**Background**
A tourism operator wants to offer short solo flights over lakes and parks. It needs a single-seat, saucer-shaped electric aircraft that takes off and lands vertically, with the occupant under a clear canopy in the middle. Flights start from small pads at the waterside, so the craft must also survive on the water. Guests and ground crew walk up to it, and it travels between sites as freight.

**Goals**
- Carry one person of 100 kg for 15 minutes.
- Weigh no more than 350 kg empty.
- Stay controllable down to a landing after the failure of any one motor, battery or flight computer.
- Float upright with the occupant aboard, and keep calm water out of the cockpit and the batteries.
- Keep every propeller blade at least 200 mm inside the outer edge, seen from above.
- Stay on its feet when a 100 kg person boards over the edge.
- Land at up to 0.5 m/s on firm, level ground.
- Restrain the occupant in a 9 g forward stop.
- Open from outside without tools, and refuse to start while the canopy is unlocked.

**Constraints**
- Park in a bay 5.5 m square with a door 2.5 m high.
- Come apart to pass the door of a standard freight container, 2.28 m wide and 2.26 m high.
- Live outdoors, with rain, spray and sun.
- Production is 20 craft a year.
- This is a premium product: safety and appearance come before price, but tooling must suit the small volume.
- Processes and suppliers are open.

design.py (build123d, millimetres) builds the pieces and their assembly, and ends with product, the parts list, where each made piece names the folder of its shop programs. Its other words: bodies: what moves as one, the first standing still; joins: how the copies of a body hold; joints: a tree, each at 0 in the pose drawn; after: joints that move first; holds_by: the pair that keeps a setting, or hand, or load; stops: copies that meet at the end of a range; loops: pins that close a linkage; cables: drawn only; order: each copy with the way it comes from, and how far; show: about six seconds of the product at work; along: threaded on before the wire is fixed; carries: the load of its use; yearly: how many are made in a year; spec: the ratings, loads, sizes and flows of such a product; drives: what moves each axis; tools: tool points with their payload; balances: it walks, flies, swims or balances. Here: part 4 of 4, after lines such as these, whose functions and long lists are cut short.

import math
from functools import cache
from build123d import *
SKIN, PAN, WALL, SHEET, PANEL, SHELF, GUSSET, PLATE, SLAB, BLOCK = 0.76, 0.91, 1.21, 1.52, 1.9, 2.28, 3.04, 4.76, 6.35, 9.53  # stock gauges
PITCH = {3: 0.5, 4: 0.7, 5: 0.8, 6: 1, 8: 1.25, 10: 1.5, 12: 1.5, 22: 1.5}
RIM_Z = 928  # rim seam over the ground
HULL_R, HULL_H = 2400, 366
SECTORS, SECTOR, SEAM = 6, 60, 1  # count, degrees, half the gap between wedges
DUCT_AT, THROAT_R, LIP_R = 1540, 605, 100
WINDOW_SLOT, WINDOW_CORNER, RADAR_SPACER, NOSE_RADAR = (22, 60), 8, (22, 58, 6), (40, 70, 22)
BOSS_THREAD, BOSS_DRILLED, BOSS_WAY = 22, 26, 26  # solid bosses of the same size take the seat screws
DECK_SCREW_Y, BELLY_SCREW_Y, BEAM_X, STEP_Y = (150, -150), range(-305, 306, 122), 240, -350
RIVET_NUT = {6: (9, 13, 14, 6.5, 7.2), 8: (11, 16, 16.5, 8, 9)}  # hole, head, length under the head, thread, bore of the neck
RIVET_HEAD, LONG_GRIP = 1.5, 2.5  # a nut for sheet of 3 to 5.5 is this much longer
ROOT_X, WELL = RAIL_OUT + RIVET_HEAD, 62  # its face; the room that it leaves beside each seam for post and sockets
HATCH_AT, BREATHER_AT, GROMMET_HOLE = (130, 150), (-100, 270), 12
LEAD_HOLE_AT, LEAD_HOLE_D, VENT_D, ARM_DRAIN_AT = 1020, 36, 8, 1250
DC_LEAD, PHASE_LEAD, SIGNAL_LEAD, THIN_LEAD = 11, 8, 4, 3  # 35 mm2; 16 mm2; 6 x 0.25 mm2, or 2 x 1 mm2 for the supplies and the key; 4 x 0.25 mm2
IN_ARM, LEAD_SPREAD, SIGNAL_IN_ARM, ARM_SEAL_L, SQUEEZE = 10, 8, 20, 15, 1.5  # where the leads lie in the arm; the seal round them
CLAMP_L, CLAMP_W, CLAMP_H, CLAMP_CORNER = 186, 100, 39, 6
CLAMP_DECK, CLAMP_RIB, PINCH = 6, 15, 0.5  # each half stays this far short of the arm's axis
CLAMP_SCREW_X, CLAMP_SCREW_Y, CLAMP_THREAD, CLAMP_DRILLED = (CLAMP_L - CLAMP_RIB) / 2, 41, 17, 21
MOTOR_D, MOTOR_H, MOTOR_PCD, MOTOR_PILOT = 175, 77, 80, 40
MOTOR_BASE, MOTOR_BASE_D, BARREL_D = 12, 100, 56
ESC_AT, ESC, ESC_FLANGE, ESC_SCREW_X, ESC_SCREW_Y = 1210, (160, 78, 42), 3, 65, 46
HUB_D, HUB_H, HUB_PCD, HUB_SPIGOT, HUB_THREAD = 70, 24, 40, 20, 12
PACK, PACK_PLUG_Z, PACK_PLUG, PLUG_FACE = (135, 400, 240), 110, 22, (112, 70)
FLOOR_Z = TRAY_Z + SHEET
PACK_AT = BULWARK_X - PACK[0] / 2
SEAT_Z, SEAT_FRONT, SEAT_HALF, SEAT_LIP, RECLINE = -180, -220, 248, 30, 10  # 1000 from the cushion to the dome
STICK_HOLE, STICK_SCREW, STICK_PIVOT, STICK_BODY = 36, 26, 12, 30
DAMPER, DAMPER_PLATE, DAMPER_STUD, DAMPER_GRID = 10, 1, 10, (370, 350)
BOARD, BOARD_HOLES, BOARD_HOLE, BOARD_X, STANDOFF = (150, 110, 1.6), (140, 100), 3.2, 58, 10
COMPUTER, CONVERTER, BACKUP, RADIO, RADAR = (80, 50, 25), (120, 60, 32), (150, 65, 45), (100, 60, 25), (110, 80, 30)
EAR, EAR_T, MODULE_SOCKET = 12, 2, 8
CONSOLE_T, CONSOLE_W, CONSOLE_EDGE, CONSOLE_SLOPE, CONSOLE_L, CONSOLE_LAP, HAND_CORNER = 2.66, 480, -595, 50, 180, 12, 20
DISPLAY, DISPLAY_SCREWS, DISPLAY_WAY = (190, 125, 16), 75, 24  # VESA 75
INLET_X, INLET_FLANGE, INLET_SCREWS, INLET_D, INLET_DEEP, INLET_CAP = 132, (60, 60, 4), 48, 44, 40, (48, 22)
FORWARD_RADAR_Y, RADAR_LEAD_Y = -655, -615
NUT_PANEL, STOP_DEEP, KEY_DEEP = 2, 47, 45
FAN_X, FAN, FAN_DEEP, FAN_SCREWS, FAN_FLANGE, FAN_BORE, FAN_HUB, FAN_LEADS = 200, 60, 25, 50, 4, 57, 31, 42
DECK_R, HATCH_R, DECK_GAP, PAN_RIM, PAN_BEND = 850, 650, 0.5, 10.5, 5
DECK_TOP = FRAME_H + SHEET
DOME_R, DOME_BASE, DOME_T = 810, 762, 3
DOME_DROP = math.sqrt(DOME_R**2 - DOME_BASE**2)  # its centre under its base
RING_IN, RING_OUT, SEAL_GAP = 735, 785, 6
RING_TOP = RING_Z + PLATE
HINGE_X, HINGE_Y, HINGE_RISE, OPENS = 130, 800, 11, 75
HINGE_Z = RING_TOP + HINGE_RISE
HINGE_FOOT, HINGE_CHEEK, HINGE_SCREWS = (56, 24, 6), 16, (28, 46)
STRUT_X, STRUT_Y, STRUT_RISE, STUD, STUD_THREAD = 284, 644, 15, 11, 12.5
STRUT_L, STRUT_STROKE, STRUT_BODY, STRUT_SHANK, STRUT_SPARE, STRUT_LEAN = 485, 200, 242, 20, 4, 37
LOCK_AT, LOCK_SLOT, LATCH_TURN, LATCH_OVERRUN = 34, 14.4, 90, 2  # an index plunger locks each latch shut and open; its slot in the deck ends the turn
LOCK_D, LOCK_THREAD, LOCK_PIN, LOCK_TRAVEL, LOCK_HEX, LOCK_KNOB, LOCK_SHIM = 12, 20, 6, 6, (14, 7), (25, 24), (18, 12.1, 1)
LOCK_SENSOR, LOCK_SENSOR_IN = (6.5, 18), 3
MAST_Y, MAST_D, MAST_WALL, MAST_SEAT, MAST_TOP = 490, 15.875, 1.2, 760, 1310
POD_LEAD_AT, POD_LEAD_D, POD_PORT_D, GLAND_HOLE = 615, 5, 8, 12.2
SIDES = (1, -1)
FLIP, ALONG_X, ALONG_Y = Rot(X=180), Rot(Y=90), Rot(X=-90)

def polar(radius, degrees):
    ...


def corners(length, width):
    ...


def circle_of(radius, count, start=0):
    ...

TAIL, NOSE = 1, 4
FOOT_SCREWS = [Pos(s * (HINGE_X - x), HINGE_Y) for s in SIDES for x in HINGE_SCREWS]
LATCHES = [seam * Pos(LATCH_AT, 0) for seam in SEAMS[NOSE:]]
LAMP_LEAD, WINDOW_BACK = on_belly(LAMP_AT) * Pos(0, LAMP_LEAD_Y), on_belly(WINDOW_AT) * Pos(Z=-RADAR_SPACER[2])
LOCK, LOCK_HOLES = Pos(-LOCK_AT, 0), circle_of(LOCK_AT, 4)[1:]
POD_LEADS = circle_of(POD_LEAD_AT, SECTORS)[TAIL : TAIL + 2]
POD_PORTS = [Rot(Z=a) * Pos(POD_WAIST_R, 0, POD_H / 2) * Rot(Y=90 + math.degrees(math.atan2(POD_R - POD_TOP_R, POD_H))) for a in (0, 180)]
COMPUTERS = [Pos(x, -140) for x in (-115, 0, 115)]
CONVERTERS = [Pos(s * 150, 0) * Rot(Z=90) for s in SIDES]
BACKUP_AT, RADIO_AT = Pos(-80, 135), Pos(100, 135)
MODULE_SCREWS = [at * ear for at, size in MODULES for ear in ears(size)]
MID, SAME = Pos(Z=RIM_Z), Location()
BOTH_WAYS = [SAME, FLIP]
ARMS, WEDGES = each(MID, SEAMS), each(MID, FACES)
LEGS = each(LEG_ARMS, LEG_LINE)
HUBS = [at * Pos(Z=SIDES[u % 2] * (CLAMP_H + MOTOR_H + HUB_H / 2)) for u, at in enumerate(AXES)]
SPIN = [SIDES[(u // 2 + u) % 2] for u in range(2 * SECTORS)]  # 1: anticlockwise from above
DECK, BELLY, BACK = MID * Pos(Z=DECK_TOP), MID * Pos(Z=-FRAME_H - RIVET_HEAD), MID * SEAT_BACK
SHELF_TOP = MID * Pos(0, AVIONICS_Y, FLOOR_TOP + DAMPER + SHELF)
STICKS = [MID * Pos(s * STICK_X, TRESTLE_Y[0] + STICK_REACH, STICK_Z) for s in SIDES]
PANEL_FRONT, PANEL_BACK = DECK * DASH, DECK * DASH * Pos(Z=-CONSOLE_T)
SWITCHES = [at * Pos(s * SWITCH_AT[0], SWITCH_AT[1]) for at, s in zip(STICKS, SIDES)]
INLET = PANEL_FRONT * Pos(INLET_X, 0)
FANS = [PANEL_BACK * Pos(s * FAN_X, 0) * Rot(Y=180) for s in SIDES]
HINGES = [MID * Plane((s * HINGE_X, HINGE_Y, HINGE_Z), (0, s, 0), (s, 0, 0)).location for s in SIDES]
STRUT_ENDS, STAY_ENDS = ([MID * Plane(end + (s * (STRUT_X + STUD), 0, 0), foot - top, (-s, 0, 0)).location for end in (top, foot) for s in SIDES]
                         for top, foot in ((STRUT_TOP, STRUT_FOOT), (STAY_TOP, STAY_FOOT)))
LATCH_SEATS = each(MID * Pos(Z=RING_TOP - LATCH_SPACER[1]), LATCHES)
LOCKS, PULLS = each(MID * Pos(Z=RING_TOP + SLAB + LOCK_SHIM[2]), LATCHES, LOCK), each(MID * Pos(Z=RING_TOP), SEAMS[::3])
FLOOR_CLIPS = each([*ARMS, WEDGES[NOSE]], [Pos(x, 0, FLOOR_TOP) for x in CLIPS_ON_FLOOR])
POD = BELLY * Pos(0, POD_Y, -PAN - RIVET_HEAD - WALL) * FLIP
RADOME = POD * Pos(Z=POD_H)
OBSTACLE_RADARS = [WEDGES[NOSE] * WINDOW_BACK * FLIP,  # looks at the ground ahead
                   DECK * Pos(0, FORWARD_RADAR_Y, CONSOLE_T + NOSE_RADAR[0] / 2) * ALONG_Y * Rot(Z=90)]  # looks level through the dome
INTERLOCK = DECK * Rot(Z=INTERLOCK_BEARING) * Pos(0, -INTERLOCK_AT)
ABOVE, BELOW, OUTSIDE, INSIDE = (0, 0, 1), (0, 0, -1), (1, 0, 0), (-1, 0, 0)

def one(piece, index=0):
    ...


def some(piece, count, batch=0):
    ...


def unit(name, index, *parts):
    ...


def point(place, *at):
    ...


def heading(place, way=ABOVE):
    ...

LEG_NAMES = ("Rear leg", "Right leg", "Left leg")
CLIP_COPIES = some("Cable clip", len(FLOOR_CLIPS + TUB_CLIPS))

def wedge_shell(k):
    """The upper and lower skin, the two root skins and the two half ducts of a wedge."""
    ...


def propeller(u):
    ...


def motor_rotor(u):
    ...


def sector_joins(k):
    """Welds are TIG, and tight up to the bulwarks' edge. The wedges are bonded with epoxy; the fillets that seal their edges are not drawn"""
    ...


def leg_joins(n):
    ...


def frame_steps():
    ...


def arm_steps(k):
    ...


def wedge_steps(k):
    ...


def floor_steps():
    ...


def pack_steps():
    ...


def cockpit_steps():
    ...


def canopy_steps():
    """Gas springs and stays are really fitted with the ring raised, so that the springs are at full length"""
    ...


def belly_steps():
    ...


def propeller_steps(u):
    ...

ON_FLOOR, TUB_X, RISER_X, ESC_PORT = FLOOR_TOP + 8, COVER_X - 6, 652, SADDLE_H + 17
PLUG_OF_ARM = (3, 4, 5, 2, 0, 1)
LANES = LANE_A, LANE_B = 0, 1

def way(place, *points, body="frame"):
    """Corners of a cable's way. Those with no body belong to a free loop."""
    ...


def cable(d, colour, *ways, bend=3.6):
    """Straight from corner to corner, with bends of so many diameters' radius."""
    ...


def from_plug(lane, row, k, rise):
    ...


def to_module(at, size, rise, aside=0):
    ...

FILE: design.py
def over_floor(place, aside, rise, end):
    """Down from the avionics tray, and outward along the floor."""
    return way(place, (280, aside, SHELF_TOP.position.Z - RIM_Z + rise), (350, aside, ON_FLOOR), (end, aside, ON_FLOOR))


def at_pack(k, side, across, up, *onward):
    """The plug of the pack on this side of arm k, and points (out, up) before it."""
    plug = ARMS[k] * Rot(Z=side * SECTOR / 2) * Pos(PACK_AT + across, -side * (PACK[1] / 2 + PACK_PLUG), FLOOR_Z + PACK_PLUG_Z + up)
    return way(plug, *[(0, -side * out, z) for out, z in ((0, 0), *onward)])


def to_pack(k, side, rise, aside, across):
    return over_floor(ARMS[k], aside * side, rise, RISER_X - 35) + at_pack(k, side, across, -20, (30, 0), (70, -80))[::-1]


def arm_cables(k):
    at, cables, inlet, outlet = ARMS[k], [], ESC_AT - ESC[0] / 2, ESC_AT + ESC[0] / 2

    def along_arm(side, x, aside, z):
        return way(at, *[(x, side * y, z) for x, y in ((x, aside), (LEAD_HOLE_AT - 17, aside), (LEAD_HOLE_AT + 20, ESC_PORT), (inlet, ESC_PORT))])

    for s, colour in zip(SIDES, ("red", "black")):
        cables += [cable(DC_LEAD, colour, at_pack(k, side, -14 * s, 15, (48, 0)), along_arm(side, RISER_X - 12 * s, IN_ARM, LEAD_SPREAD * s)) for side in SIDES]
        cables.append(cable(DC_LEAD, colour, at_pack(k, 1, -14 * s, -20, (48, 0)), at_pack(k, -1, -14 * s, -20, (48, 0))[::-1]))  # ring tie
    for lane, side, turn in zip(LANES, SIDES, BOTH_WAYS):
        cables.append(cable(SIGNAL_LEAD, "grey", from_plug(lane, "lift", PLUG_OF_ARM[k], 79), over_floor(at, 6 * side, 79, RISER_X), along_arm(side, RISER_X, SIGNAL_IN_ARM, 0)))
        cables.append(cable(SIGNAL_LEAD, "blue", from_plug(lane, "pack", PLUG_OF_ARM[k], 74), to_pack(k, side, 74, 11, -36)))
        for spread in (-14, 0, 14):
            first, middle, y = polar(ESC_PORT, spread), polar(ESC_PORT, 45 + spread), -0.9 * spread
            end, z = DUCT_AT - math.sqrt((MOTOR_BASE_D / 2) ** 2 - y**2), CLAMP_H + MOTOR_BASE / 2
            run = [(outlet, *first), (outlet + 25, *first), (outlet + 85, *middle), (outlet + 145, y, z), (end, y, z)]
            cables.append(cable(PHASE_LEAD, "black", way(at * turn, *[(x, y, z * SIDES[k % 2]) for x, y, z in run])))  # crossed on every second arm
    bridge = [(inlet, ESC_PORT, 26), (inlet - 22, ESC_PORT, 26), (inlet - 22, 22, 44)]
    return [*cables, cable(SIGNAL_LEAD, "grey", way(at, *bridge, *[(x, -y, z) for x, y, z in reversed(bridge)]))]


def tray_cables(lane):
    aside, converter = 4 * SIDES[lane], CONVERTERS[lane]
    cables = [
        cable(SIGNAL_LEAD, "orange", to_module(converter, CONVERTER, 65, -4)[::-1], to_pack(3 * lane, -1, 65, 16, -48)),
        cable(SIGNAL_LEAD, "red", from_plug(lane, "supply", 1, 60), to_module(converter, CONVERTER, 60, 4)),
        cable(SIGNAL_LEAD, "red", from_plug(lane, "supply", 2, 70), to_module(BACKUP_AT, BACKUP, 70, aside)),
    ]
    if lane == LANE_B:
        cables.append(cable(THIN_LEAD, "red", from_plug(lane, "device", 6, 66), to_module(BACKUP_AT, BACKUP, 66)))
    units = [(2, COMPUTERS[0], COMPUTER), (7, COMPUTERS[1], COMPUTER), (10, COMPUTERS[2], COMPUTER), (13, RADIO_AT, RADIO)]
    cables += [cable(SIGNAL_LEAD, "grey", from_plug(lane, "device", plug, 50 + 5 * lane), to_module(at, size, 50 + 5 * lane, aside)) for plug, at, size in units]
    controls = [("device", 11, STICKS[0], STICK_BODY), ("device", 1, STICKS[1], STICK_BODY), ("supply", 4, SWITCHES[0], STOP_DEEP), ("supply", 3, SWITCHES[1], KEY_DEEP)]
    rise = 64 + 5 * lane
    for row, plug, at, depth in controls:
        cables.append(cable(SIGNAL_LEAD, "grey", from_plug(lane, row, plug, rise), way(at, (aside, 0, SHELF_TOP.position.Z + rise - at.position.Z), (aside, 0, -depth))))
    return cables


def nose_cables():
    """One loom runs forward along the floor and up the tub to the console and into the nose wedge."""
    nose, (y, z) = WEDGES[NOSE], BREATHER_AT

    def behind(at, depth):
        return way(at, (0, 0, -depth - 30), (0, 0, -depth))

    def to_fan(at):
        return way(at, (0, -FAN_LEADS - 25, 60), (0, -FAN_LEADS - 20, 1.6), (0, -FAN_LEADS, 1.6))

    def into_wedge(side):
        return way(nose, (ROOT_X - 60, y + 1.7 * side, z), (ROOT_X + 50, y + 1.7 * side, z))

    splice = way(INTERLOCK, (40, 125, -150))
    ends = [
        (LANE_A, "device", 3, to_fan(FANS[1])),
        (LANE_A, "device", 4, into_wedge(-1) + way(nose, (1500, y, 0), (1780, -250, 0), (2150, -250, 0)) + way(OBSTACLE_RADARS[0], (0, 0, 55), (0, 0, NOSE_RADAR[2]))),
        (LANE_A, "device", 5, into_wedge(1) + behind(nose * LAMP_LEAD, 0)),
        (LANE_B, "device", 4, way(DECK, *[(0, RADAR_LEAD_Y, up) for up in (-150, CONSOLE_T + NOSE_RADAR[0] / 2)]) + way(OBSTACLE_RADARS[1], (0, 0, NOSE_RADAR[2]))),
        (LANE_A, "device", 6, behind(PANEL_FRONT, 0)),
        (LANE_A, "supply", 0, behind(INLET * Pos(0, 12), INLET_DEEP)),
        (LANE_B, "device", 5, behind(INLET * Pos(0, -12), INLET_DEEP)),
        (LANE_A, "device", 8, to_fan(FANS[0])),
        (LANE_A, "device", 9, way(INTERLOCK, (40, 125, -190), (40, 125, 2.5), (0, 25, 2.5), (0, 5, 2.5))),
    ]
    cables = []
    for n, (lane, row, plug, end) in enumerate(ends):
        aside, d = 4.5 * n - 18, THIN_LEAD if row == "device" else SIGNAL_LEAD
        cables.append(cable(d, "black", from_plug(lane, row, plug, 84), over_floor(nose, aside, 84, TUB_X), way(nose, (TUB_X, aside, 90)), end))
    cables += [cable(THIN_LEAD, "black", way(at * LOCK, (0, 0, LOCK_SENSOR_IN - BLOCK - LOCK_SENSOR[1]), (0, 0, -150)), splice) for at in LATCH_SEATS]
    return cables + [cable(PHASE_LEAD, colour, at_pack(NOSE + 1, -1, 43 + 7 * s, 15, (48, 0), (48, 330)), behind(INLET * Pos(10 * s, 0), INLET_DEEP)) for s, colour in zip(SIDES, ("red", "black"))]


def pod_cables():
    cables = []
    for k, plug, port, side in zip((TAIL, TAIL + 1), (12, 0), POD_PORTS, SIDES):
        inside = way(POD * port, (0, 0, 50), (0, 0, -30)) + way(RADOME * FLIP, (4 * side, 0, RADAR[2] + 70), (4 * side, 0, RADAR[2] + MODULE_SOCKET))
        loop = way(BELLY * POD_LEADS[k - TAIL], (0, 0, -70), (-15 * side, 0, -125), (-55 * side, 0, -145))
        cables.append(cable(POD_LEAD_D, "black", from_plug(LANE_A, "device", plug, 84), over_floor(ARMS[k], 0, 84, POD_LEAD_AT), loop, inside))
    return cables


def aerial_cable():
    """Up the tail of the tub, in a free loop past the hinge, and taped inside the dome to the mast."""
    x, rise = 100, 62
    fixed = over_floor(WEDGES[TAIL], -x, rise, TUB_X) + way(DECK, (x, TUB_X, -250), (x, HATCH_R - 35, -100), (x, HATCH_R - 35, 8), (x, RING_IN - 25, 8), (x - 30, RING_IN - 30, 8))
    dome = way(MID * Pos(Z=RING_TOP - DOME_DROP), *[(0, *polar(DOME_R - 8, a)) for a in range(28, 47, 6)], (0, MAST_Y, 610), body="canopy")
    loop = way(DECK, (x / 2, RING_IN - 100, 8), (0, RING_IN - 100, 20), body=None)
    return cable(THIN_LEAD, "black", to_module(RADIO_AT, RADIO, rise, 5)[::-1], fixed, loop, dome, way(MID, (0, MAST_Y, MAST_TOP), body="canopy"))


# ---------------------------------------------------------------- product


def made(material, finish, *names, **more):
    return {name: {"folder": name.lower().replace(" ", "_"), "material": material, "finish": finish, **more} for name in names}


def standard(size, *names):
    return {name: {"bought": size} for name in names}


def bought(what, material, finish, grams, **more):
    return {"bought": what, "material": material, "finish": finish, "grams": grams, **more}


def threads(d, places, start, end, male=False):
    return [{"male": male, "d": d, "pitch": PITCH[d], "from": point(at, 0, 0, start), "to": point(at, 0, 0, end)} for at in places]


def rivet_nuts(d, grams, *names, sheet="0.5-3", longer=0):
    length, thread = RIVET_NUT[d][2] + longer, RIVET_NUT[d][3]
    return {name: bought(f"blind rivet nut M{d}, flat head, sheet {sheet}, steel", "zinc steel", "zinc steel", grams, threads=threads(d, [SAME], thread - length, -length)) for name in names}


ALLOY, SOFT_ALLOY, EPDM = "aluminium 6061-T6", "aluminium 5052-H32", "rubber EPDM"
BLACK, WHITE = "#17171c paint", "white paint"
MOTOR = "brushless outrunner motor, stator 160 x 45, 43 KV, 120 V, 19 kW peak, sensorless, two sealed 6005 bearings"
GAS_SPRING = "gas spring 8/18, stroke 200, length 485, 300 N, ball sockets"
STOP_BUTTON = "emergency stop button 22 mm, 40 mm head, twist release, 2 NC"
KEY_SWITCH = "panel key switch 22 mm, 2 positions, maintained, 2 NO"
PLUNGER = "index plunger M12x1.5, pin 6, travel 6, no rest position"
JOYSTICK = "Hall joystick with thumb wheel, spring centred, 12 V, CAN"
CABIN_FAN = "axial fan 60 x 60 x 25, 12 V, 38 m3/h"
BUFFER = "rubber buffer mount 10 x 10 M4, two studs 10 mm, 40 Shore A"
GLAND = "cable gland M12 x 1.5, cable 3.5 to 7 mm, nylon, IP68"
ROTORS = [f"{level} rotor {k + 1}" for k in range(SECTORS) for level in ("upper", "lower")]
LATCH_JOINTS, LOCK_JOINTS = ("right latch", "left latch"), ("right latch lock", "left latch lock")
HANDS = ("left", "right")

product = {
    "name": "Saucer passenger eVTOL aircraft, twelve ducted propellers",
    "yearly": 20,
    "pieces": {
        **made(ALLOY, "aluminium", "Post", "Floor beam", "Arm socket", "Leg socket", "Leg gusset", "Saddle", "Hub plate", "Canopy ring", "Hinge lug", "Strut lug"),
        **made(ALLOY, "aluminium", "Upper rail", "Lower rail", "Rail sleeve", "Step beam", "Floor", "Avionics tray", "Stay", "Root fitting", "Canopy stiffener"),
        **{name: {"folder": "leg", "material": ALLOY, "finish": finish} for name, finish in zip(LEG_NAMES, (BLACK, "#0d2140 paint", "#3a0f1c paint"))},
        **made(ALLOY, BLACK, "Foot", "Arm", "Tip plate", "Mast"),
        **made(ALLOY, "dark grey paint", "Roll bar", "Roll bar brace", "Harness bar", "Seat trestle", "Seat runner", "Harness tab", "Stick post", "Stick plate", "Switch guard"),
        **made(ALLOY, "aluminium", "Latch plate", threads=threads(8, [SAME], BLOCK, 0)),
        **made(ALLOY, "aluminium", "Outrigger", threads=threads(6, FOOT_SCREWS, SLAB, 0)),
        **made(ALLOY, "aluminium", "Motor clamp", threads=threads(6, [Pos(s * CLAMP_SCREW_X, -CLAMP_SCREW_Y, PINCH) for s in SIDES], 0, CLAMP_THREAD)),
        **made(ALLOY, "aluminium", "Hinge foot", threads=threads(8, [Pos(Z=HINGE_Z - DECK_TOP) * ALONG_X], 0, HINGE_CHEEK)),
        **made(ALLOY, "aluminium", "Seat boss", threads=threads(8, [SAME], 0, -BOSS_THREAD)),
        **made(ALLOY, "aluminium", "Latch", threads=threads(LOCK_D, [LOCK], SLAB, 0)),
        **made("aluminium 6063-T6", "aluminium", "Rim strip"),
        **made(SOFT_ALLOY, BLACK, "Upper skin", "Lower skin", "Root skin", "Bilge skin", "Deck half", "Belly pan"),
        **made(SOFT_ALLOY, "#0b0b0d paint", "Half duct", "Left leg duct", "Right leg duct"),
        **made(SOFT_ALLOY, WHITE, "Nose upper skin", folder="upper_skin"),
        **made(SOFT_ALLOY, WHITE, "Nose root skin", folder="root_skin"),
        **made(SOFT_ALLOY, WHITE, "Nose lower skin", "Lamp skin"),
        **made(SOFT_ALLOY, "aluminium", "Root wall", "Splice strap", "Bulwark", "Pack tray", "Strut yoke"),
        **made(SOFT_ALLOY, "dark grey paint", "Pack cover", "Seat shell", "Console"),
        **made(SOFT_ALLOY, "#23261f paint", "Pod"),
        **made("ABS", "black plastic", "End rib"),
        **made("ASA", "black plastic", "Radome", "Sensor window", "Radar spacer"),
        **made("PA12", "black plastic", "Mast foot"),
        **made("FR4", "green plastic", "Distribution board"),
        **made("acetal (POM)", "black plastic", "Latch spacer"),
        **made("foam", "black plastic", "Pack pad", "Belly gasket"),
        **made("foam", "grey plastic", "Spine rib", "Root cleat", "Buoyancy block"),  # rigid closed-cell PVC
        **made("plywood", "plywood", "Walkway rib"),
        "Canopy": bought("clear acrylic glazing dome 1524 x 535 x 3, flanged", "acrylic", "clear", 10000),  # blown to order, with its three holes
        "Air vent": bought("clear slotted snap vent for a 120 hole in 3 mm glazing", "PC", "clear", 28),
        "Motor base": bought(MOTOR, ALLOY, "black paint", 360, threads=threads(6, circle_of(MOTOR_PCD / 2, 4, 45), 0, MOTOR_BASE)),
        "Motor stator": bought(MOTOR, "electrical steel M270-35A", "copper", 3020),
        "Motor bell": bought(MOTOR, "aluminium 7075-T6", "black paint", 400, threads=threads(6, circle_of(HUB_PCD / 2, 4, 45), MOTOR_H, MOTOR_H - HUB_THREAD)),
        "Motor flux ring": bought(MOTOR, "mild steel S235", "black paint", 660),
        "Motor rotor magnets": bought(MOTOR, "neodymium", "nickel", 515),
        "Motor bearing outer ring": bought(MOTOR, "bearing steel 100Cr6", "steel", 52),
        "Motor bearing inner ring": bought(MOTOR, "bearing steel 100Cr6", "steel", 28),
        "Motor shaft nut": bought(MOTOR, "steel C45", "steel", 10),
        "Propeller CCW": bought("carbon propeller 47 x 22 inch, two blades, CCW", "carbon fibre", "#55565c plastic", 560),
        "Propeller CW": bought("carbon propeller 47 x 22 inch, two blades, CW", "carbon fibre", "#55565c plastic", 560),
        "Speed controller": bought("brushless speed controller (ESC) 150 V 200 A, 250 A peak, potted, two isolated CAN ports", ALLOY, "dark grey paint", 900),
        # A pack's mass, estimated in kg: cells 15.4; case and vent 1.8; links, pads and heat spreaders 1.8; plugs 1.1; contactor and precharge 0.7; fuses 0.6; BMS 0.3.
        # Graphite-anode cells are no substitute: they would make it 28 to 33.
        "Battery pack": bought("lithium battery pack 28S, 103.6 V 52 Ah, silicon-anode pouch cells of 550 g for 8 C peak, IP67 metal case with vent pipe, "
                               "BMS protection with two CAN ports and two enable inputs, thermistor, contactor, precharge, "
                               "a 250 A fuse in each of two drive and two ring outputs, 125 A in the charge port and 5 A in the auxiliary output",
                               "lithium cells", "#2b3340 plastic", 21700),  # built to order by a pack maker
        "Flight computer": bought("flight controller with IMU, barometer and compass, 12 V 5 W, CAN", ALLOY, "orange paint", 140),
        "Converter": bought("isolated DC-DC converter 60-150 V to 13.8 V, 100 W", ALLOY, "aluminium", 450),
        "Backup battery": bought("LiFePO4 backup battery 12.8 V 6 Ah, with built-in 14.4 V 0.4 A CC/CV charger, BMS protection, thermistor and two fused outputs", "lithium cells", "blue plastic", 800),
        "Radio": bought("ground link radio with two GNSS receivers, 12 V 6 W, external aerial", ALLOY, "dark grey paint", 220),
        "Height radar": bought("radar altimeter 24 GHz, 12 V 3 W, CAN, IP67", "PC", "grey plastic", 320),
        "Obstacle radar": bought("obstacle radar 77 GHz, 12 V 3 W, CAN, IP67", "PC", "grey plastic", 150),
        "Aerial": bought("helical GNSS and data link aerial, 38 x 115", "ASA", "black plastic", 90),
        "Belly lamp": bought("LED beacon bar, red, 12 V 4 W, IP68", "PC", "#4a1620 plastic", 300),
        "Canopy sensor": bought("flat inductive proximity sensor, all-metal (factor 1), range 4 mm, 12 V, three wires", "PBT-GF30", "yellow plastic", 4),
        "Latch sensor": bought("inductive proximity sensor, smooth barrel 6.5 x 18, flush, 12 V, three wires", "stainless steel 304", "stainless steel", 4),
        "Charge inlet": bought("touch-proof DC charge socket 150 V 100 A with pilot, CAN and 12 V contacts, square flange 60, with cap", "PA6", "orange plastic", 180),
        "Latch lock body": bought(PLUNGER, "zinc steel", "zinc steel", 16, threads=threads(LOCK_D, [SAME], -1, -LOCK_THREAD, True)),
        "Latch lock plunger": bought(PLUNGER, "steel C45", "black plastic", 16),
        "Latch lock shim": bought("shim washer DIN 988 12 x 18 x 1", "stainless steel 304", "stainless steel", 1.1),
        "Latch washer": bought("wave spring washer 10 x 16 x 0.2, for 10 mm shaft, 30 N", "spring steel", "steel", 0.187, flexible=True),
        "Pull strap": bought("webbing pull strap 25 x 450 with an eyelet", "fabric", "black plastic", 15),
        "Display": bought("8 inch touch display, 12 V 6 W, CAN, VESA 75", ALLOY, "#101820 plastic", 520, threads=threads(4, corners(DISPLAY_SCREWS, DISPLAY_SCREWS), 0, 6)),
        "Stick base": bought(JOYSTICK, "PA6", "black plastic", 70),
        "Stick grip": bought(JOYSTICK, "PA6", "black plastic", 80),
        "Cabin fan frame": bought(CABIN_FAN, "PBT-GF30", "black plastic", 37.7),
        "Cabin fan impeller": bought(CABIN_FAN, "PBT-GF30", "dark grey plastic", 26),
        "Cabin fan leads": bought(CABIN_FAN, "copper wire in PVC", "red plastic", 0.17),
        "Emergency stop body": bought(STOP_BUTTON, "PA6", "yellow plastic", 14, threads=threads(22, [SAME], -13, -0.5, True)),
        "Emergency stop head": bought(STOP_BUTTON, "PA6", "red plastic", 14),
        "Emergency stop nut": bought(STOP_BUTTON, "PA6", "grey plastic", 4, threads=threads(22, [SAME], -8, -2)),
        "Emergency stop contacts": bought(STOP_BUTTON, "PA6", "grey plastic", 28),
        "Key switch body": bought(KEY_SWITCH, "PA6", "black plastic", 12, threads=threads(22, [SAME], -2, -16, True)),
        "Key switch lock": bought(KEY_SWITCH, "zinc", "chrome", 24),
        "Key switch nut": bought(KEY_SWITCH, "PA6", "grey plastic", 2.5, threads=threads(22, [SAME], -2, -7)),
        "Key switch contacts": bought(KEY_SWITCH, "PA6", "grey plastic", 20),
        "Gas spring tube": bought(GAS_SPRING, "mild steel S235", "black paint", 150),
        "Gas spring rod": bought(GAS_SPRING, "steel C45", "chrome", 107),
        **{f"Gas spring {end} stud": bought(GAS_SPRING, "zinc steel", "zinc steel", 9.2, threads=threads(6, [SAME], 0, -STUD_THREAD, True)) for end in ("tube", "rod")},
        "Seat cushion": bought("upholstered seat pad 440 x 390 x 50", "foam", "#a9743a plastic", 600),
        "Back cushion": bought("upholstered back pad 340 x 580 x 45", "foam", "#a9743a plastic", 600),
        "Headrest": bought("upholstered head pad 150 x 180 x 45", "foam", "dark grey plastic", 110),
        "Harness": bought("four-point harness, 48 mm webbing, rotary buckle, bolt-in ends", "fabric", "black plastic", 700),
        "Deck seal": bought("hollow EPDM sealing strip 8 x 18, cut to length", EPDM, "black rubber", 400),
        "Pan seal": bought("hollow EPDM sealing strip 8 x 20, cut to length", EPDM, "black rubber", 440),
        "Canopy seal": bought("hollow EPDM sponge sealing strip 10 x 10, cut to length", "EPDM foam", "black rubber", 200),
        "Drain bung": bought("blind rubber grommet for a 70 hole", EPDM, "grey rubber", 35),
        "Hatch bung": bought("blind rubber grommet for a 70 hole", EPDM, "grey rubber", 35),
        "Bilge plug": bought("blind rubber grommet for a 20 hole", EPDM, "grey rubber", 3),
        "Arm grommet": bought("rubber edging grommet for a 36 hole", EPDM, "black rubber", 2),
        "Arm seal": bought("split multi-cable seal insert 60 x 15 for a 57 bore, four 11 and two 4 mm cables", EPDM, "black rubber", 42),
        "Pack vent seal": bought("EPDM sealing washer 30 x 54 x 6", EPDM, "black rubber", 10),
        "Foot buffer": bought("EPDM rubber buffer 100 x 60 with an 8 mm hole, 40 Shore A", EPDM, "black rubber", 540),
        "Hatch trim": bought("EPDM edging channel 8 x 5 for 1.5 sheet, cut to length", EPDM, "black rubber", 45),
        "Breather grommet": bought("rubber grommet for a 12 mm hole, 12 x 8, 1.5 mm panel", "rubber", "black rubber", 0.91, flexible=True),
        "Pod grommet": bought("rubber grommet for an 8 mm hole, 8 x 5, 1 mm panel", "rubber", "black rubber", 0.48, flexible=True),
        "Gland body": bought(GLAND, "PA6", "black plastic", 2, threads=threads(12, [SAME], 1, -7, True)),
        "Gland seal": bought(GLAND, "rubber", "black rubber", 0.6),
        "Gland dome nut": bought(GLAND, "PA6", "black plastic", 1.3),
        "Gland locknut": bought(GLAND, "PA6", "black plastic", 1, threads=threads(12, [SAME], -2, -7)),
        "Cable clip": bought("self-adhesive latching clip for a flat loom, 41 x 9", "PA6", "white plastic", 2.5),
        **{f"Damper {end} plate": bought(BUFFER, "zinc steel", "zinc steel", 1.5, threads=threads(4, [SAME], 0, -DAMPER_STUD, True)) for end in ("lower", "upper")},
        "Damper rubber": bought(BUFFER, "rubber NR", "black rubber", 0.7),
        "Standoff": bought("hexagon standoff M3 x 10, female-female, 5.5 across flats, brass", "brass", "brass", 1.76, threads=threads(3, [SAME], 0, STANDOFF)),
        "Deck washer": bought("large or penny washer ISO7093 M6, 18 x 1.6, zinc steel", "mild steel S235", "zinc steel", 2.79),
        "Root sealing ring": bought("flat sealing ring DIN 7603 8 x 12 x 1, soft aluminium", "aluminium", "aluminium", 0.2),
        "Hinge bush": bought("flanged plain bush 10 x 12 x 10, flange 18, plastic", "filled PA6 with solid lubricant", "dark grey plastic", 0.71),
        **{name: bought("shoulder screw 10 x 10, M8, ISO 7379, A2, thread lock", "stainless steel 304", "stainless steel", 20, threads=threads(8, [SAME], 0, -13, True)) for name in ("Hinge pin", "Stay pin")},
        "Latch pin": bought("shoulder screw 10 x 20, M8, ISO 7379, A2, thread lock", "stainless steel 304", "stainless steel", 27, threads=threads(8, [SAME], 0, -13, True)),
        **rivet_nuts(6, 4.28, "Duct rivet nut", "Deck rivet nut", "Belly rivet nut", "Pod rivet nut"),  # all set wet with sealant
        **rivet_nuts(8, 6.73, "Root rivet nut"),
        **rivet_nuts(8, 7.31, "Fitting rivet nut", sheet="3-5.5", longer=LONG_GRIP),
        # These screws and nuts are zinc flake coated; every thread without a lock nut goes in with medium thread lock, which also seals it
        **standard("CLINCH M4", "Module nut"),
        **standard("CLINCH M5", "Tray nut"),
        **standard("ISO2338 6x12", "Clamp dowel"),
        **standard("ISO4762 M5x90", "Saddle screw"),
        **standard("ISO4762 M6x16", "Motor screw", "Hinge screw"),
        **standard("ISO4762 M6x40", "Hub screw"),
        **standard("ISO4762 M6x55", "Clamp screw"),
        **standard("ISO4762 M8x60", "Upper root bolt", "Lower root bolt"),
        **standard("ISO4762 M8x65", "Yoke bolt"),
        **standard("ISO4762 M8x80", "Arm bolt"),
        **standard("ISO4762 M10x90", "Leg bolt"),
        **standard("ISO7380 M3x6", "Board screw"),
        **standard("ISO7380 M4x8", "Module screw", "Display screw"),
        **standard("ISO7380 M4x12", "Radome screw", "Radar screw", "Pull strap screw"),
        **standard("ISO7380 M4x14", "Fan screw", "Stick screw", "Inlet screw"),
        **standard("ISO7380 M5x8", "Floor screw"),
        **standard("ISO7380 M6x20", "Tip screw", "Deck screw", "Belly screw", "Pod screw"),
        **standard("ISO7380 M6x25", "Brace screw"),
        **standard("ISO7380 M8x20", "Cover screw", "Harness screw"),
        **standard("ISO7380 M8x25", "Seat screw"),
        **standard("ISO7380 M8x55", "Harness bar screw"),
        **standard("ISO4032 M8", "Stay nut"),
        **standard("ISO10511 M4", "Radome nut", "Radar nut", "Damper nut", "Fan nut", "Stick nut", "Inlet nut", "Pull strap nut"),
        **standard("ISO7040 M5", "Saddle nut"),
        **standard("ISO7040 M6", "Stud nut"),
        **standard("ISO7040 M8", "Harness nut", "Arm nut"),
        **standard("ISO7040 M10", "Leg nut"),
    },

    "bodies": {
        "frame": some("Post", SECTORS),
        **{name: [*motor_rotor(u), propeller(u), one("Hub plate", u), *some("Hub screw", 4, u)] for u, name in enumerate(ROTORS)},
        "canopy": ["Canopy-1", "Canopy stiffener-1", "Mast foot-1", "Mast-1", "Aerial-1", *[copy for piece in ("Canopy ring", "Hinge lug", "Strut lug", "Hinge bush", "Air vent", "Gas spring tube stud", "Stud nut", "Stay pin", "Stay nut", "Pull strap", "Pull strap screw", "Pull strap nut") for copy in some(piece, 2)]],
        **{f"{hand} {body}": [one(piece, n)] for body, piece in (("spring tube", "Gas spring tube"), ("spring rod", "Gas spring rod"), ("stay", "Stay"), ("stick", "Stick grip"), ("cabin fan", "Cabin fan impeller")) for n, hand in enumerate(HANDS)},
        **{name: [one("Latch", n), *unit("Latch lock", n, "body", "shim")] for n, name in enumerate(LATCH_JOINTS)},
        **{name: [one("Latch lock plunger", n)] for n, name in enumerate(LOCK_JOINTS)},
        "stop button": ["Emergency stop head-1"],
        "key": ["Key switch lock-1"],
    },
    "joins": [
        *[join for k in range(SECTORS) for join in sector_joins(k)],
        *[join for n in range(len(LEGS)) for join in leg_joins(n)],
        *[[beam, one("Lower rail", k), "weld"] for beam in some("Floor beam", 2) for k in (TAIL, NOSE)], *[["Step beam-1", beam, "weld"] for beam in some("Floor beam", 2)],
        ["Outrigger-1", one("Upper rail", TAIL), "weld"], *[[one("Latch plate", n), one("Post", NOSE + n), "weld"] for n in (0, 1)],
        *[[copy, one(rail, k), "crimp"] for piece, rail, row in (("Deck rivet nut", "Upper rail", DECK_SCREW_Y), ("Belly rivet nut", "Lower rail", BELLY_SCREW_Y))
          for k in range(SECTORS) for copy in some(piece, len(row), k)],
        *[[copy, "Belly pan-1", "crimp"] for copy in some("Pod rivet nut", 4)],  # rivet nuts are upset behind the sheet
        *[[one("Seat boss", n), one("Floor beam", n // 2), "weld"] for n in range(4)],
        *[[tube, other, "weld"] for tube in ("Roll bar-1", *some("Seat trestle", 2)) for other in (*some("Seat runner", 2), "Seat shell-1")],
        *[[one("Stick post", n), other, "weld"] for n in (0, 1) for other in ("Seat trestle-1", one("Seat runner", n), one("Stick plate", n))],
        *[[copy, "Roll bar-1", "weld"] for copy in ("Harness bar-1", *some("Harness tab", 2), *some("Roll bar brace", 2))],
        *[[one(piece, n), one(other, n), "weld"] for piece, other in (("Harness tab", "Seat runner"), ("Switch guard", "Stick plate")) for n in (0, 1)],
        *[[pad, "Seat shell-1", "glue"] for pad in ("Seat cushion-1", "Back cushion-1", "Headrest-1")],
        ["Sensor window-1", "Nose lower skin-1", "glue"], ["Belly lamp-1", "Lamp skin-1", "glue"],
        ["Radar spacer-1", "Sensor window-1", "glue"], ["Obstacle radar-1", "Radar spacer-1", "glue"], ["Obstacle radar-2", "Console-1", "glue"],
        *[[rib, copy, "glue"] for rib in some("Walkway rib", 2) for copy in (*wedge_shell(NOSE)[0], one("Root wall", NOSE))],
        *[[one("Latch sensor", n), one("Latch plate", n), "glue"] for n in (0, 1)],
        *[[seal, half, "glue"] for seal in ("Deck seal-1", "Canopy seal-1") for half in some("Deck half", 2)],
        *[[seal, "Belly pan-1", "glue"] for seal in ("Pan seal-1", *some("Pack vent seal", SECTORS), *some("Belly gasket", SECTORS))],
        *[[one("Hatch trim", n), one("Deck half", n), "glue"] for n in (0, 1)], ["Canopy sensor-1", "Deck half-1", "glue"],
        *[[clip, "Floor-1" if n < len(FLOOR_CLIPS) else one("Pack cover", NOSE), "glue"] for n, clip in enumerate(CLIP_COPIES)],
        *[[copy, "Avionics tray-1", "press"] for copy in some("Module nut", len(MODULE_SCREWS))],  # clinch nuts cold-form the sheet into their groove
        ["Canopy ring-1", "Canopy ring-2", "weld"], *[["Canopy stiffener-1", half, "weld"] for half in some("Canopy ring", 2)],
        *[[one(piece, n), one("Canopy ring", n), "weld"] for piece in ("Hinge lug", "Strut lug") for n in (0, 1)],
        *[[one("Hinge bush", n), one("Hinge lug", n), "press"] for n in (0, 1)],
        *[["Canopy-1", half, "glue"] for half in some("Canopy ring", 2)],  # elastic polyurethane
        *[[vent, "Canopy-1", "snap"] for vent in some("Air vent", 2)],
        ["Mast foot-1", "Canopy-1", "glue"], ["Mast-1", "Mast foot-1", "glue"], ["Aerial-1", "Mast-1", "glue"],
    ],
    "joints": [
        *[{"name": name, "type": "hinge", "on": "frame", "moves": name, "at": point(HUBS[u]), "axis": [0, 0, SPIN[u]]} for u, name in enumerate(ROTORS)],
        {"name": "canopy", "type": "hinge", "on": "frame", "moves": "canopy", "at": point(HINGES[0]), "axis": [-1, 0, 0], "range": [0, OPENS],
         "after": dict.fromkeys(LATCH_JOINTS, LATCH_TURN), "holds_by": ["Gas spring tube-1", "Gas spring rod-1"]},  # both springs hold it open on the stays; the latches hold it shut
        *[{"name": name, "type": "hinge", "on": "frame", "moves": name, "at": point(MID * LATCHES[n], 0, 0, RING_TOP), "axis": [0, 0, -SIDES[n]], "range": [-LATCH_OVERRUN, LATCH_TURN + LATCH_OVERRUN],
           "after": {LOCK_JOINTS[n]: LOCK_TRAVEL}, "holds_by": [one("Latch washer", n), one("Latch", n)]} for n, name in enumerate(LATCH_JOINTS)],
        *[{"name": name, "type": "slide", "on": LATCH_JOINTS[n], "moves": name, "at": point(LOCKS[n]), "axis": [0, 0, 1], "range": [0, LOCK_TRAVEL],
           "holds_by": unit("Latch lock", n, "body", "plunger")} for n, name in enumerate(LOCK_JOINTS)],
        *[{"name": f"{hand} spring tube", "type": "hinge", "on": "canopy", "moves": f"{hand} spring tube", "at": point(at, 0, 0, STUD), "axis": [1, 0, 0]} for hand, at in zip(HANDS, STRUT_ENDS)],
        *[{"name": f"{hand} spring rod", "type": "slide", "on": f"{hand} spring tube", "moves": f"{hand} spring rod", "at": point(at, STRUT_SHANK + STRUT_BODY, 0, STUD), "axis": heading(at, OUTSIDE)} for hand, at in zip(HANDS, STRUT_ENDS)],
        *[{"name": f"{hand} stay", "type": "hinge", "on": "canopy", "moves": f"{hand} stay", "at": point(at, 0, 0, BLOCK / 2), "axis": [1, 0, 0]} for hand, at in zip(HANDS, STAY_ENDS)],
        *[{"name": f"{hand} stick", "type": "ball", "on": "frame", "moves": f"{hand} stick", "at": point(STICKS[n], 0, 0, STICK_PIVOT), "axis": [0, 0, 1], "range": [-18, 18], "holds_by": [one("Stick base", n), one("Stick grip", n)]} for n, hand in enumerate(HANDS)],
        *[{"name": f"{hand} cabin fan", "type": "hinge", "on": "frame", "moves": f"{hand} cabin fan", "at": point(at, 0, 0, FAN_DEEP / 2), "axis": heading(at)} for hand, at in zip(HANDS, FANS)],
        {"name": "stop button", "type": "slide", "on": "frame", "moves": "stop button", "at": point(SWITCHES[0]), "axis": [0, 0, -1], "range": [0, 5], "holds_by": ["Emergency stop body-1", "Emergency stop head-1"]},
        {"name": "key", "type": "hinge", "on": "frame", "moves": "key", "at": point(SWITCHES[1]), "axis": [0, 0, 1], "range": [-90, 0], "holds_by": ["Key switch body-1", "Key switch lock-1"]},
    ],
    "loops": [
        *[{"between": [f"{hand} spring rod", "frame"], "at": point(at, 0, 0, STUD), "axis": [1, 0, 0]} for hand, at in zip(HANDS, STRUT_ENDS[2:])],  # both ends are ball joints
        *[{"between": [f"{hand} stay", "frame"], "type": "slot", "at": point(at, 0, 0, BLOCK / 2), "axis": [1, 0, 0], "along": heading(at, OUTSIDE)} for hand, at in zip(HANDS, STAY_ENDS[2:])],
    ],
    "stops": [
        {"joint": "canopy", "at": OPENS, "between": ["Stay-1", "Stay pin-3"]},
        *[{"joint": name, "at": end, "between": [one("Latch lock body", n), one("Deck half", 1 - n)]} for n, name in enumerate(LATCH_JOINTS) for end in (-LATCH_OVERRUN, LATCH_TURN + LATCH_OVERRUN)],
    ],
    "drives": [{"joint": name, "by": [one("Motor stator", u), one("Motor rotor magnets", u)], "rated": 43.7, "peak": 44, "speed": 3700 * 6, "brake": False} for u, name in enumerate(ROTORS)],
    "tools": [{"on": "Seat shell-1", "at": point(MID, 0, 60, SEAT_Z), "payload_kg": 100}],
    "balances": True,
    "carries": [{"on": ["Seat shell-1"], "newtons": 1000}],
    # Lift rails: six packs of 103.6 V (117.6 V full), each feeding the two speed controllers beside it, 198 A in hover and 360 A at peak. Neither pole is tied to the frame.
    #   Each controller has its own 250 A fuse and a red and a black 35 mm2 lead (180 A peak), and drives its sensorless motor (200 A peak) through three 16 mm2 leads in the duct's flow.
    #   Ties of 35 mm2, fused at both ends, join the packs in a ring behind their contactors: if a pack trips, the other five carry all twelve motors, at 237 A each.
    #   The two motors on a pack turn opposite ways and lie in different ducts. The rotors have no brakes or encoders.
    # Charge rail: a ground charger (117.6 V, 100 A, three hours) feeds the ring through the inlet on the console and two 16 mm2 leads to the charge port of pack 5.
    #   The inlet's 12 V contacts feed lane A; its pilot and CAN lead goes to lane B, and blocks arming.
    # 12 V rails: lanes A and B each have their own board, CAN bus (250 kbit/s) and converter (orange leads from packs 6 and 3, fused at 5 A; 13.8 V, 7 A); at most 3.5 A.
    #   Either lane alone flies the craft: the three flight computers, radio, sticks, controllers (grey leads) and packs (blue leads) have a lead from each.
    #   Lane A also serves display, fans, lamp, height radar and the radar in the nose; lane B the radar on the console and the backup battery's charger. Each plug has its own fuse.
    #   The key switches the backup battery onto each rail through diodes. With the key off, nothing draws current.
    #   The canopy sensor and the sensors under both latch plungers are wired in series to the third computer, and block arming.
    # Stop circuit: on each lane one contact of the key and one of the stop button feed the packs' enable inputs, each through its own fuse. A pack holds its contactor
    #   from its own cells while either input is live, so no single contact, plug or fuse drops it. Stop button or key opens both lanes and cuts every drive:
    #   at once on the ground, and in flight at the touchdown of the landing that it starts. The rotors start again only from the display, which is worked by the sticks' thumb wheels.
    # The leads' plugs are not drawn
    "cables": [*[lead for k in range(SECTORS) for lead in arm_cables(k)], *tray_cables(LANE_A), *tray_cables(LANE_B), *nose_cables(), *pod_cables(), aerial_cable()],
    "order": [  # each lead is drawn in before its cover goes on; the steps don't list the leads
        *frame_steps(),
        *[step for k in range(SECTORS) for step in arm_steps(k)],
        *floor_steps(),
        *[step for k in (0, 3, 1, 4, 2, 5) for step in wedge_steps(k)],  # in opposite pairs
        *belly_steps(),
        *pack_steps(),
        *cockpit_steps(),
        *canopy_steps(),
        *[step for u in range(len(ROTORS)) for step in propeller_steps(u)],
    ],
    "show": [
        {"move": dict.fromkeys(LOCK_JOINTS, LOCK_TRAVEL), "seconds": 0.15},
        {"move": dict.fromkeys(LATCH_JOINTS, LATCH_TURN), "seconds": 0.25},
        {"move": {"canopy": OPENS}, "seconds": 1.1},
        {"move": {"canopy": 0}, "seconds": 1.1},
        {"move": dict.fromkeys(LATCH_JOINTS, 0), "seconds": 0.25},
        {"move": {**dict.fromkeys(LOCK_JOINTS, 0), "key": -90}, "seconds": 0.2},
        {"move": dict.fromkeys([*ROTORS, *[f"{hand} cabin fan" for hand in HANDS]], 1800), "seconds": 3.5, "steady": True},
    ],
    # Laden it hovers at 3040 rpm and 29 N m; the motors' continuous torque lifts 1.5 times its weight, and the controllers allow no more. No lift is counted for the ducts.
    # These figures are worked out, not measured. The flight time leaves no reserve. The legs are made for landings at up to 0.5 m/s, but the welded posts reach their yield there.
    "spec": {"grams": 350000, "size": [2 * HULL_R, 2 * HULL_R, 2325], "volts": 103.6, "watts": 123000, "run_hours": 0.25, "use": "aircraft, outdoor", "rpm": 3040},
}
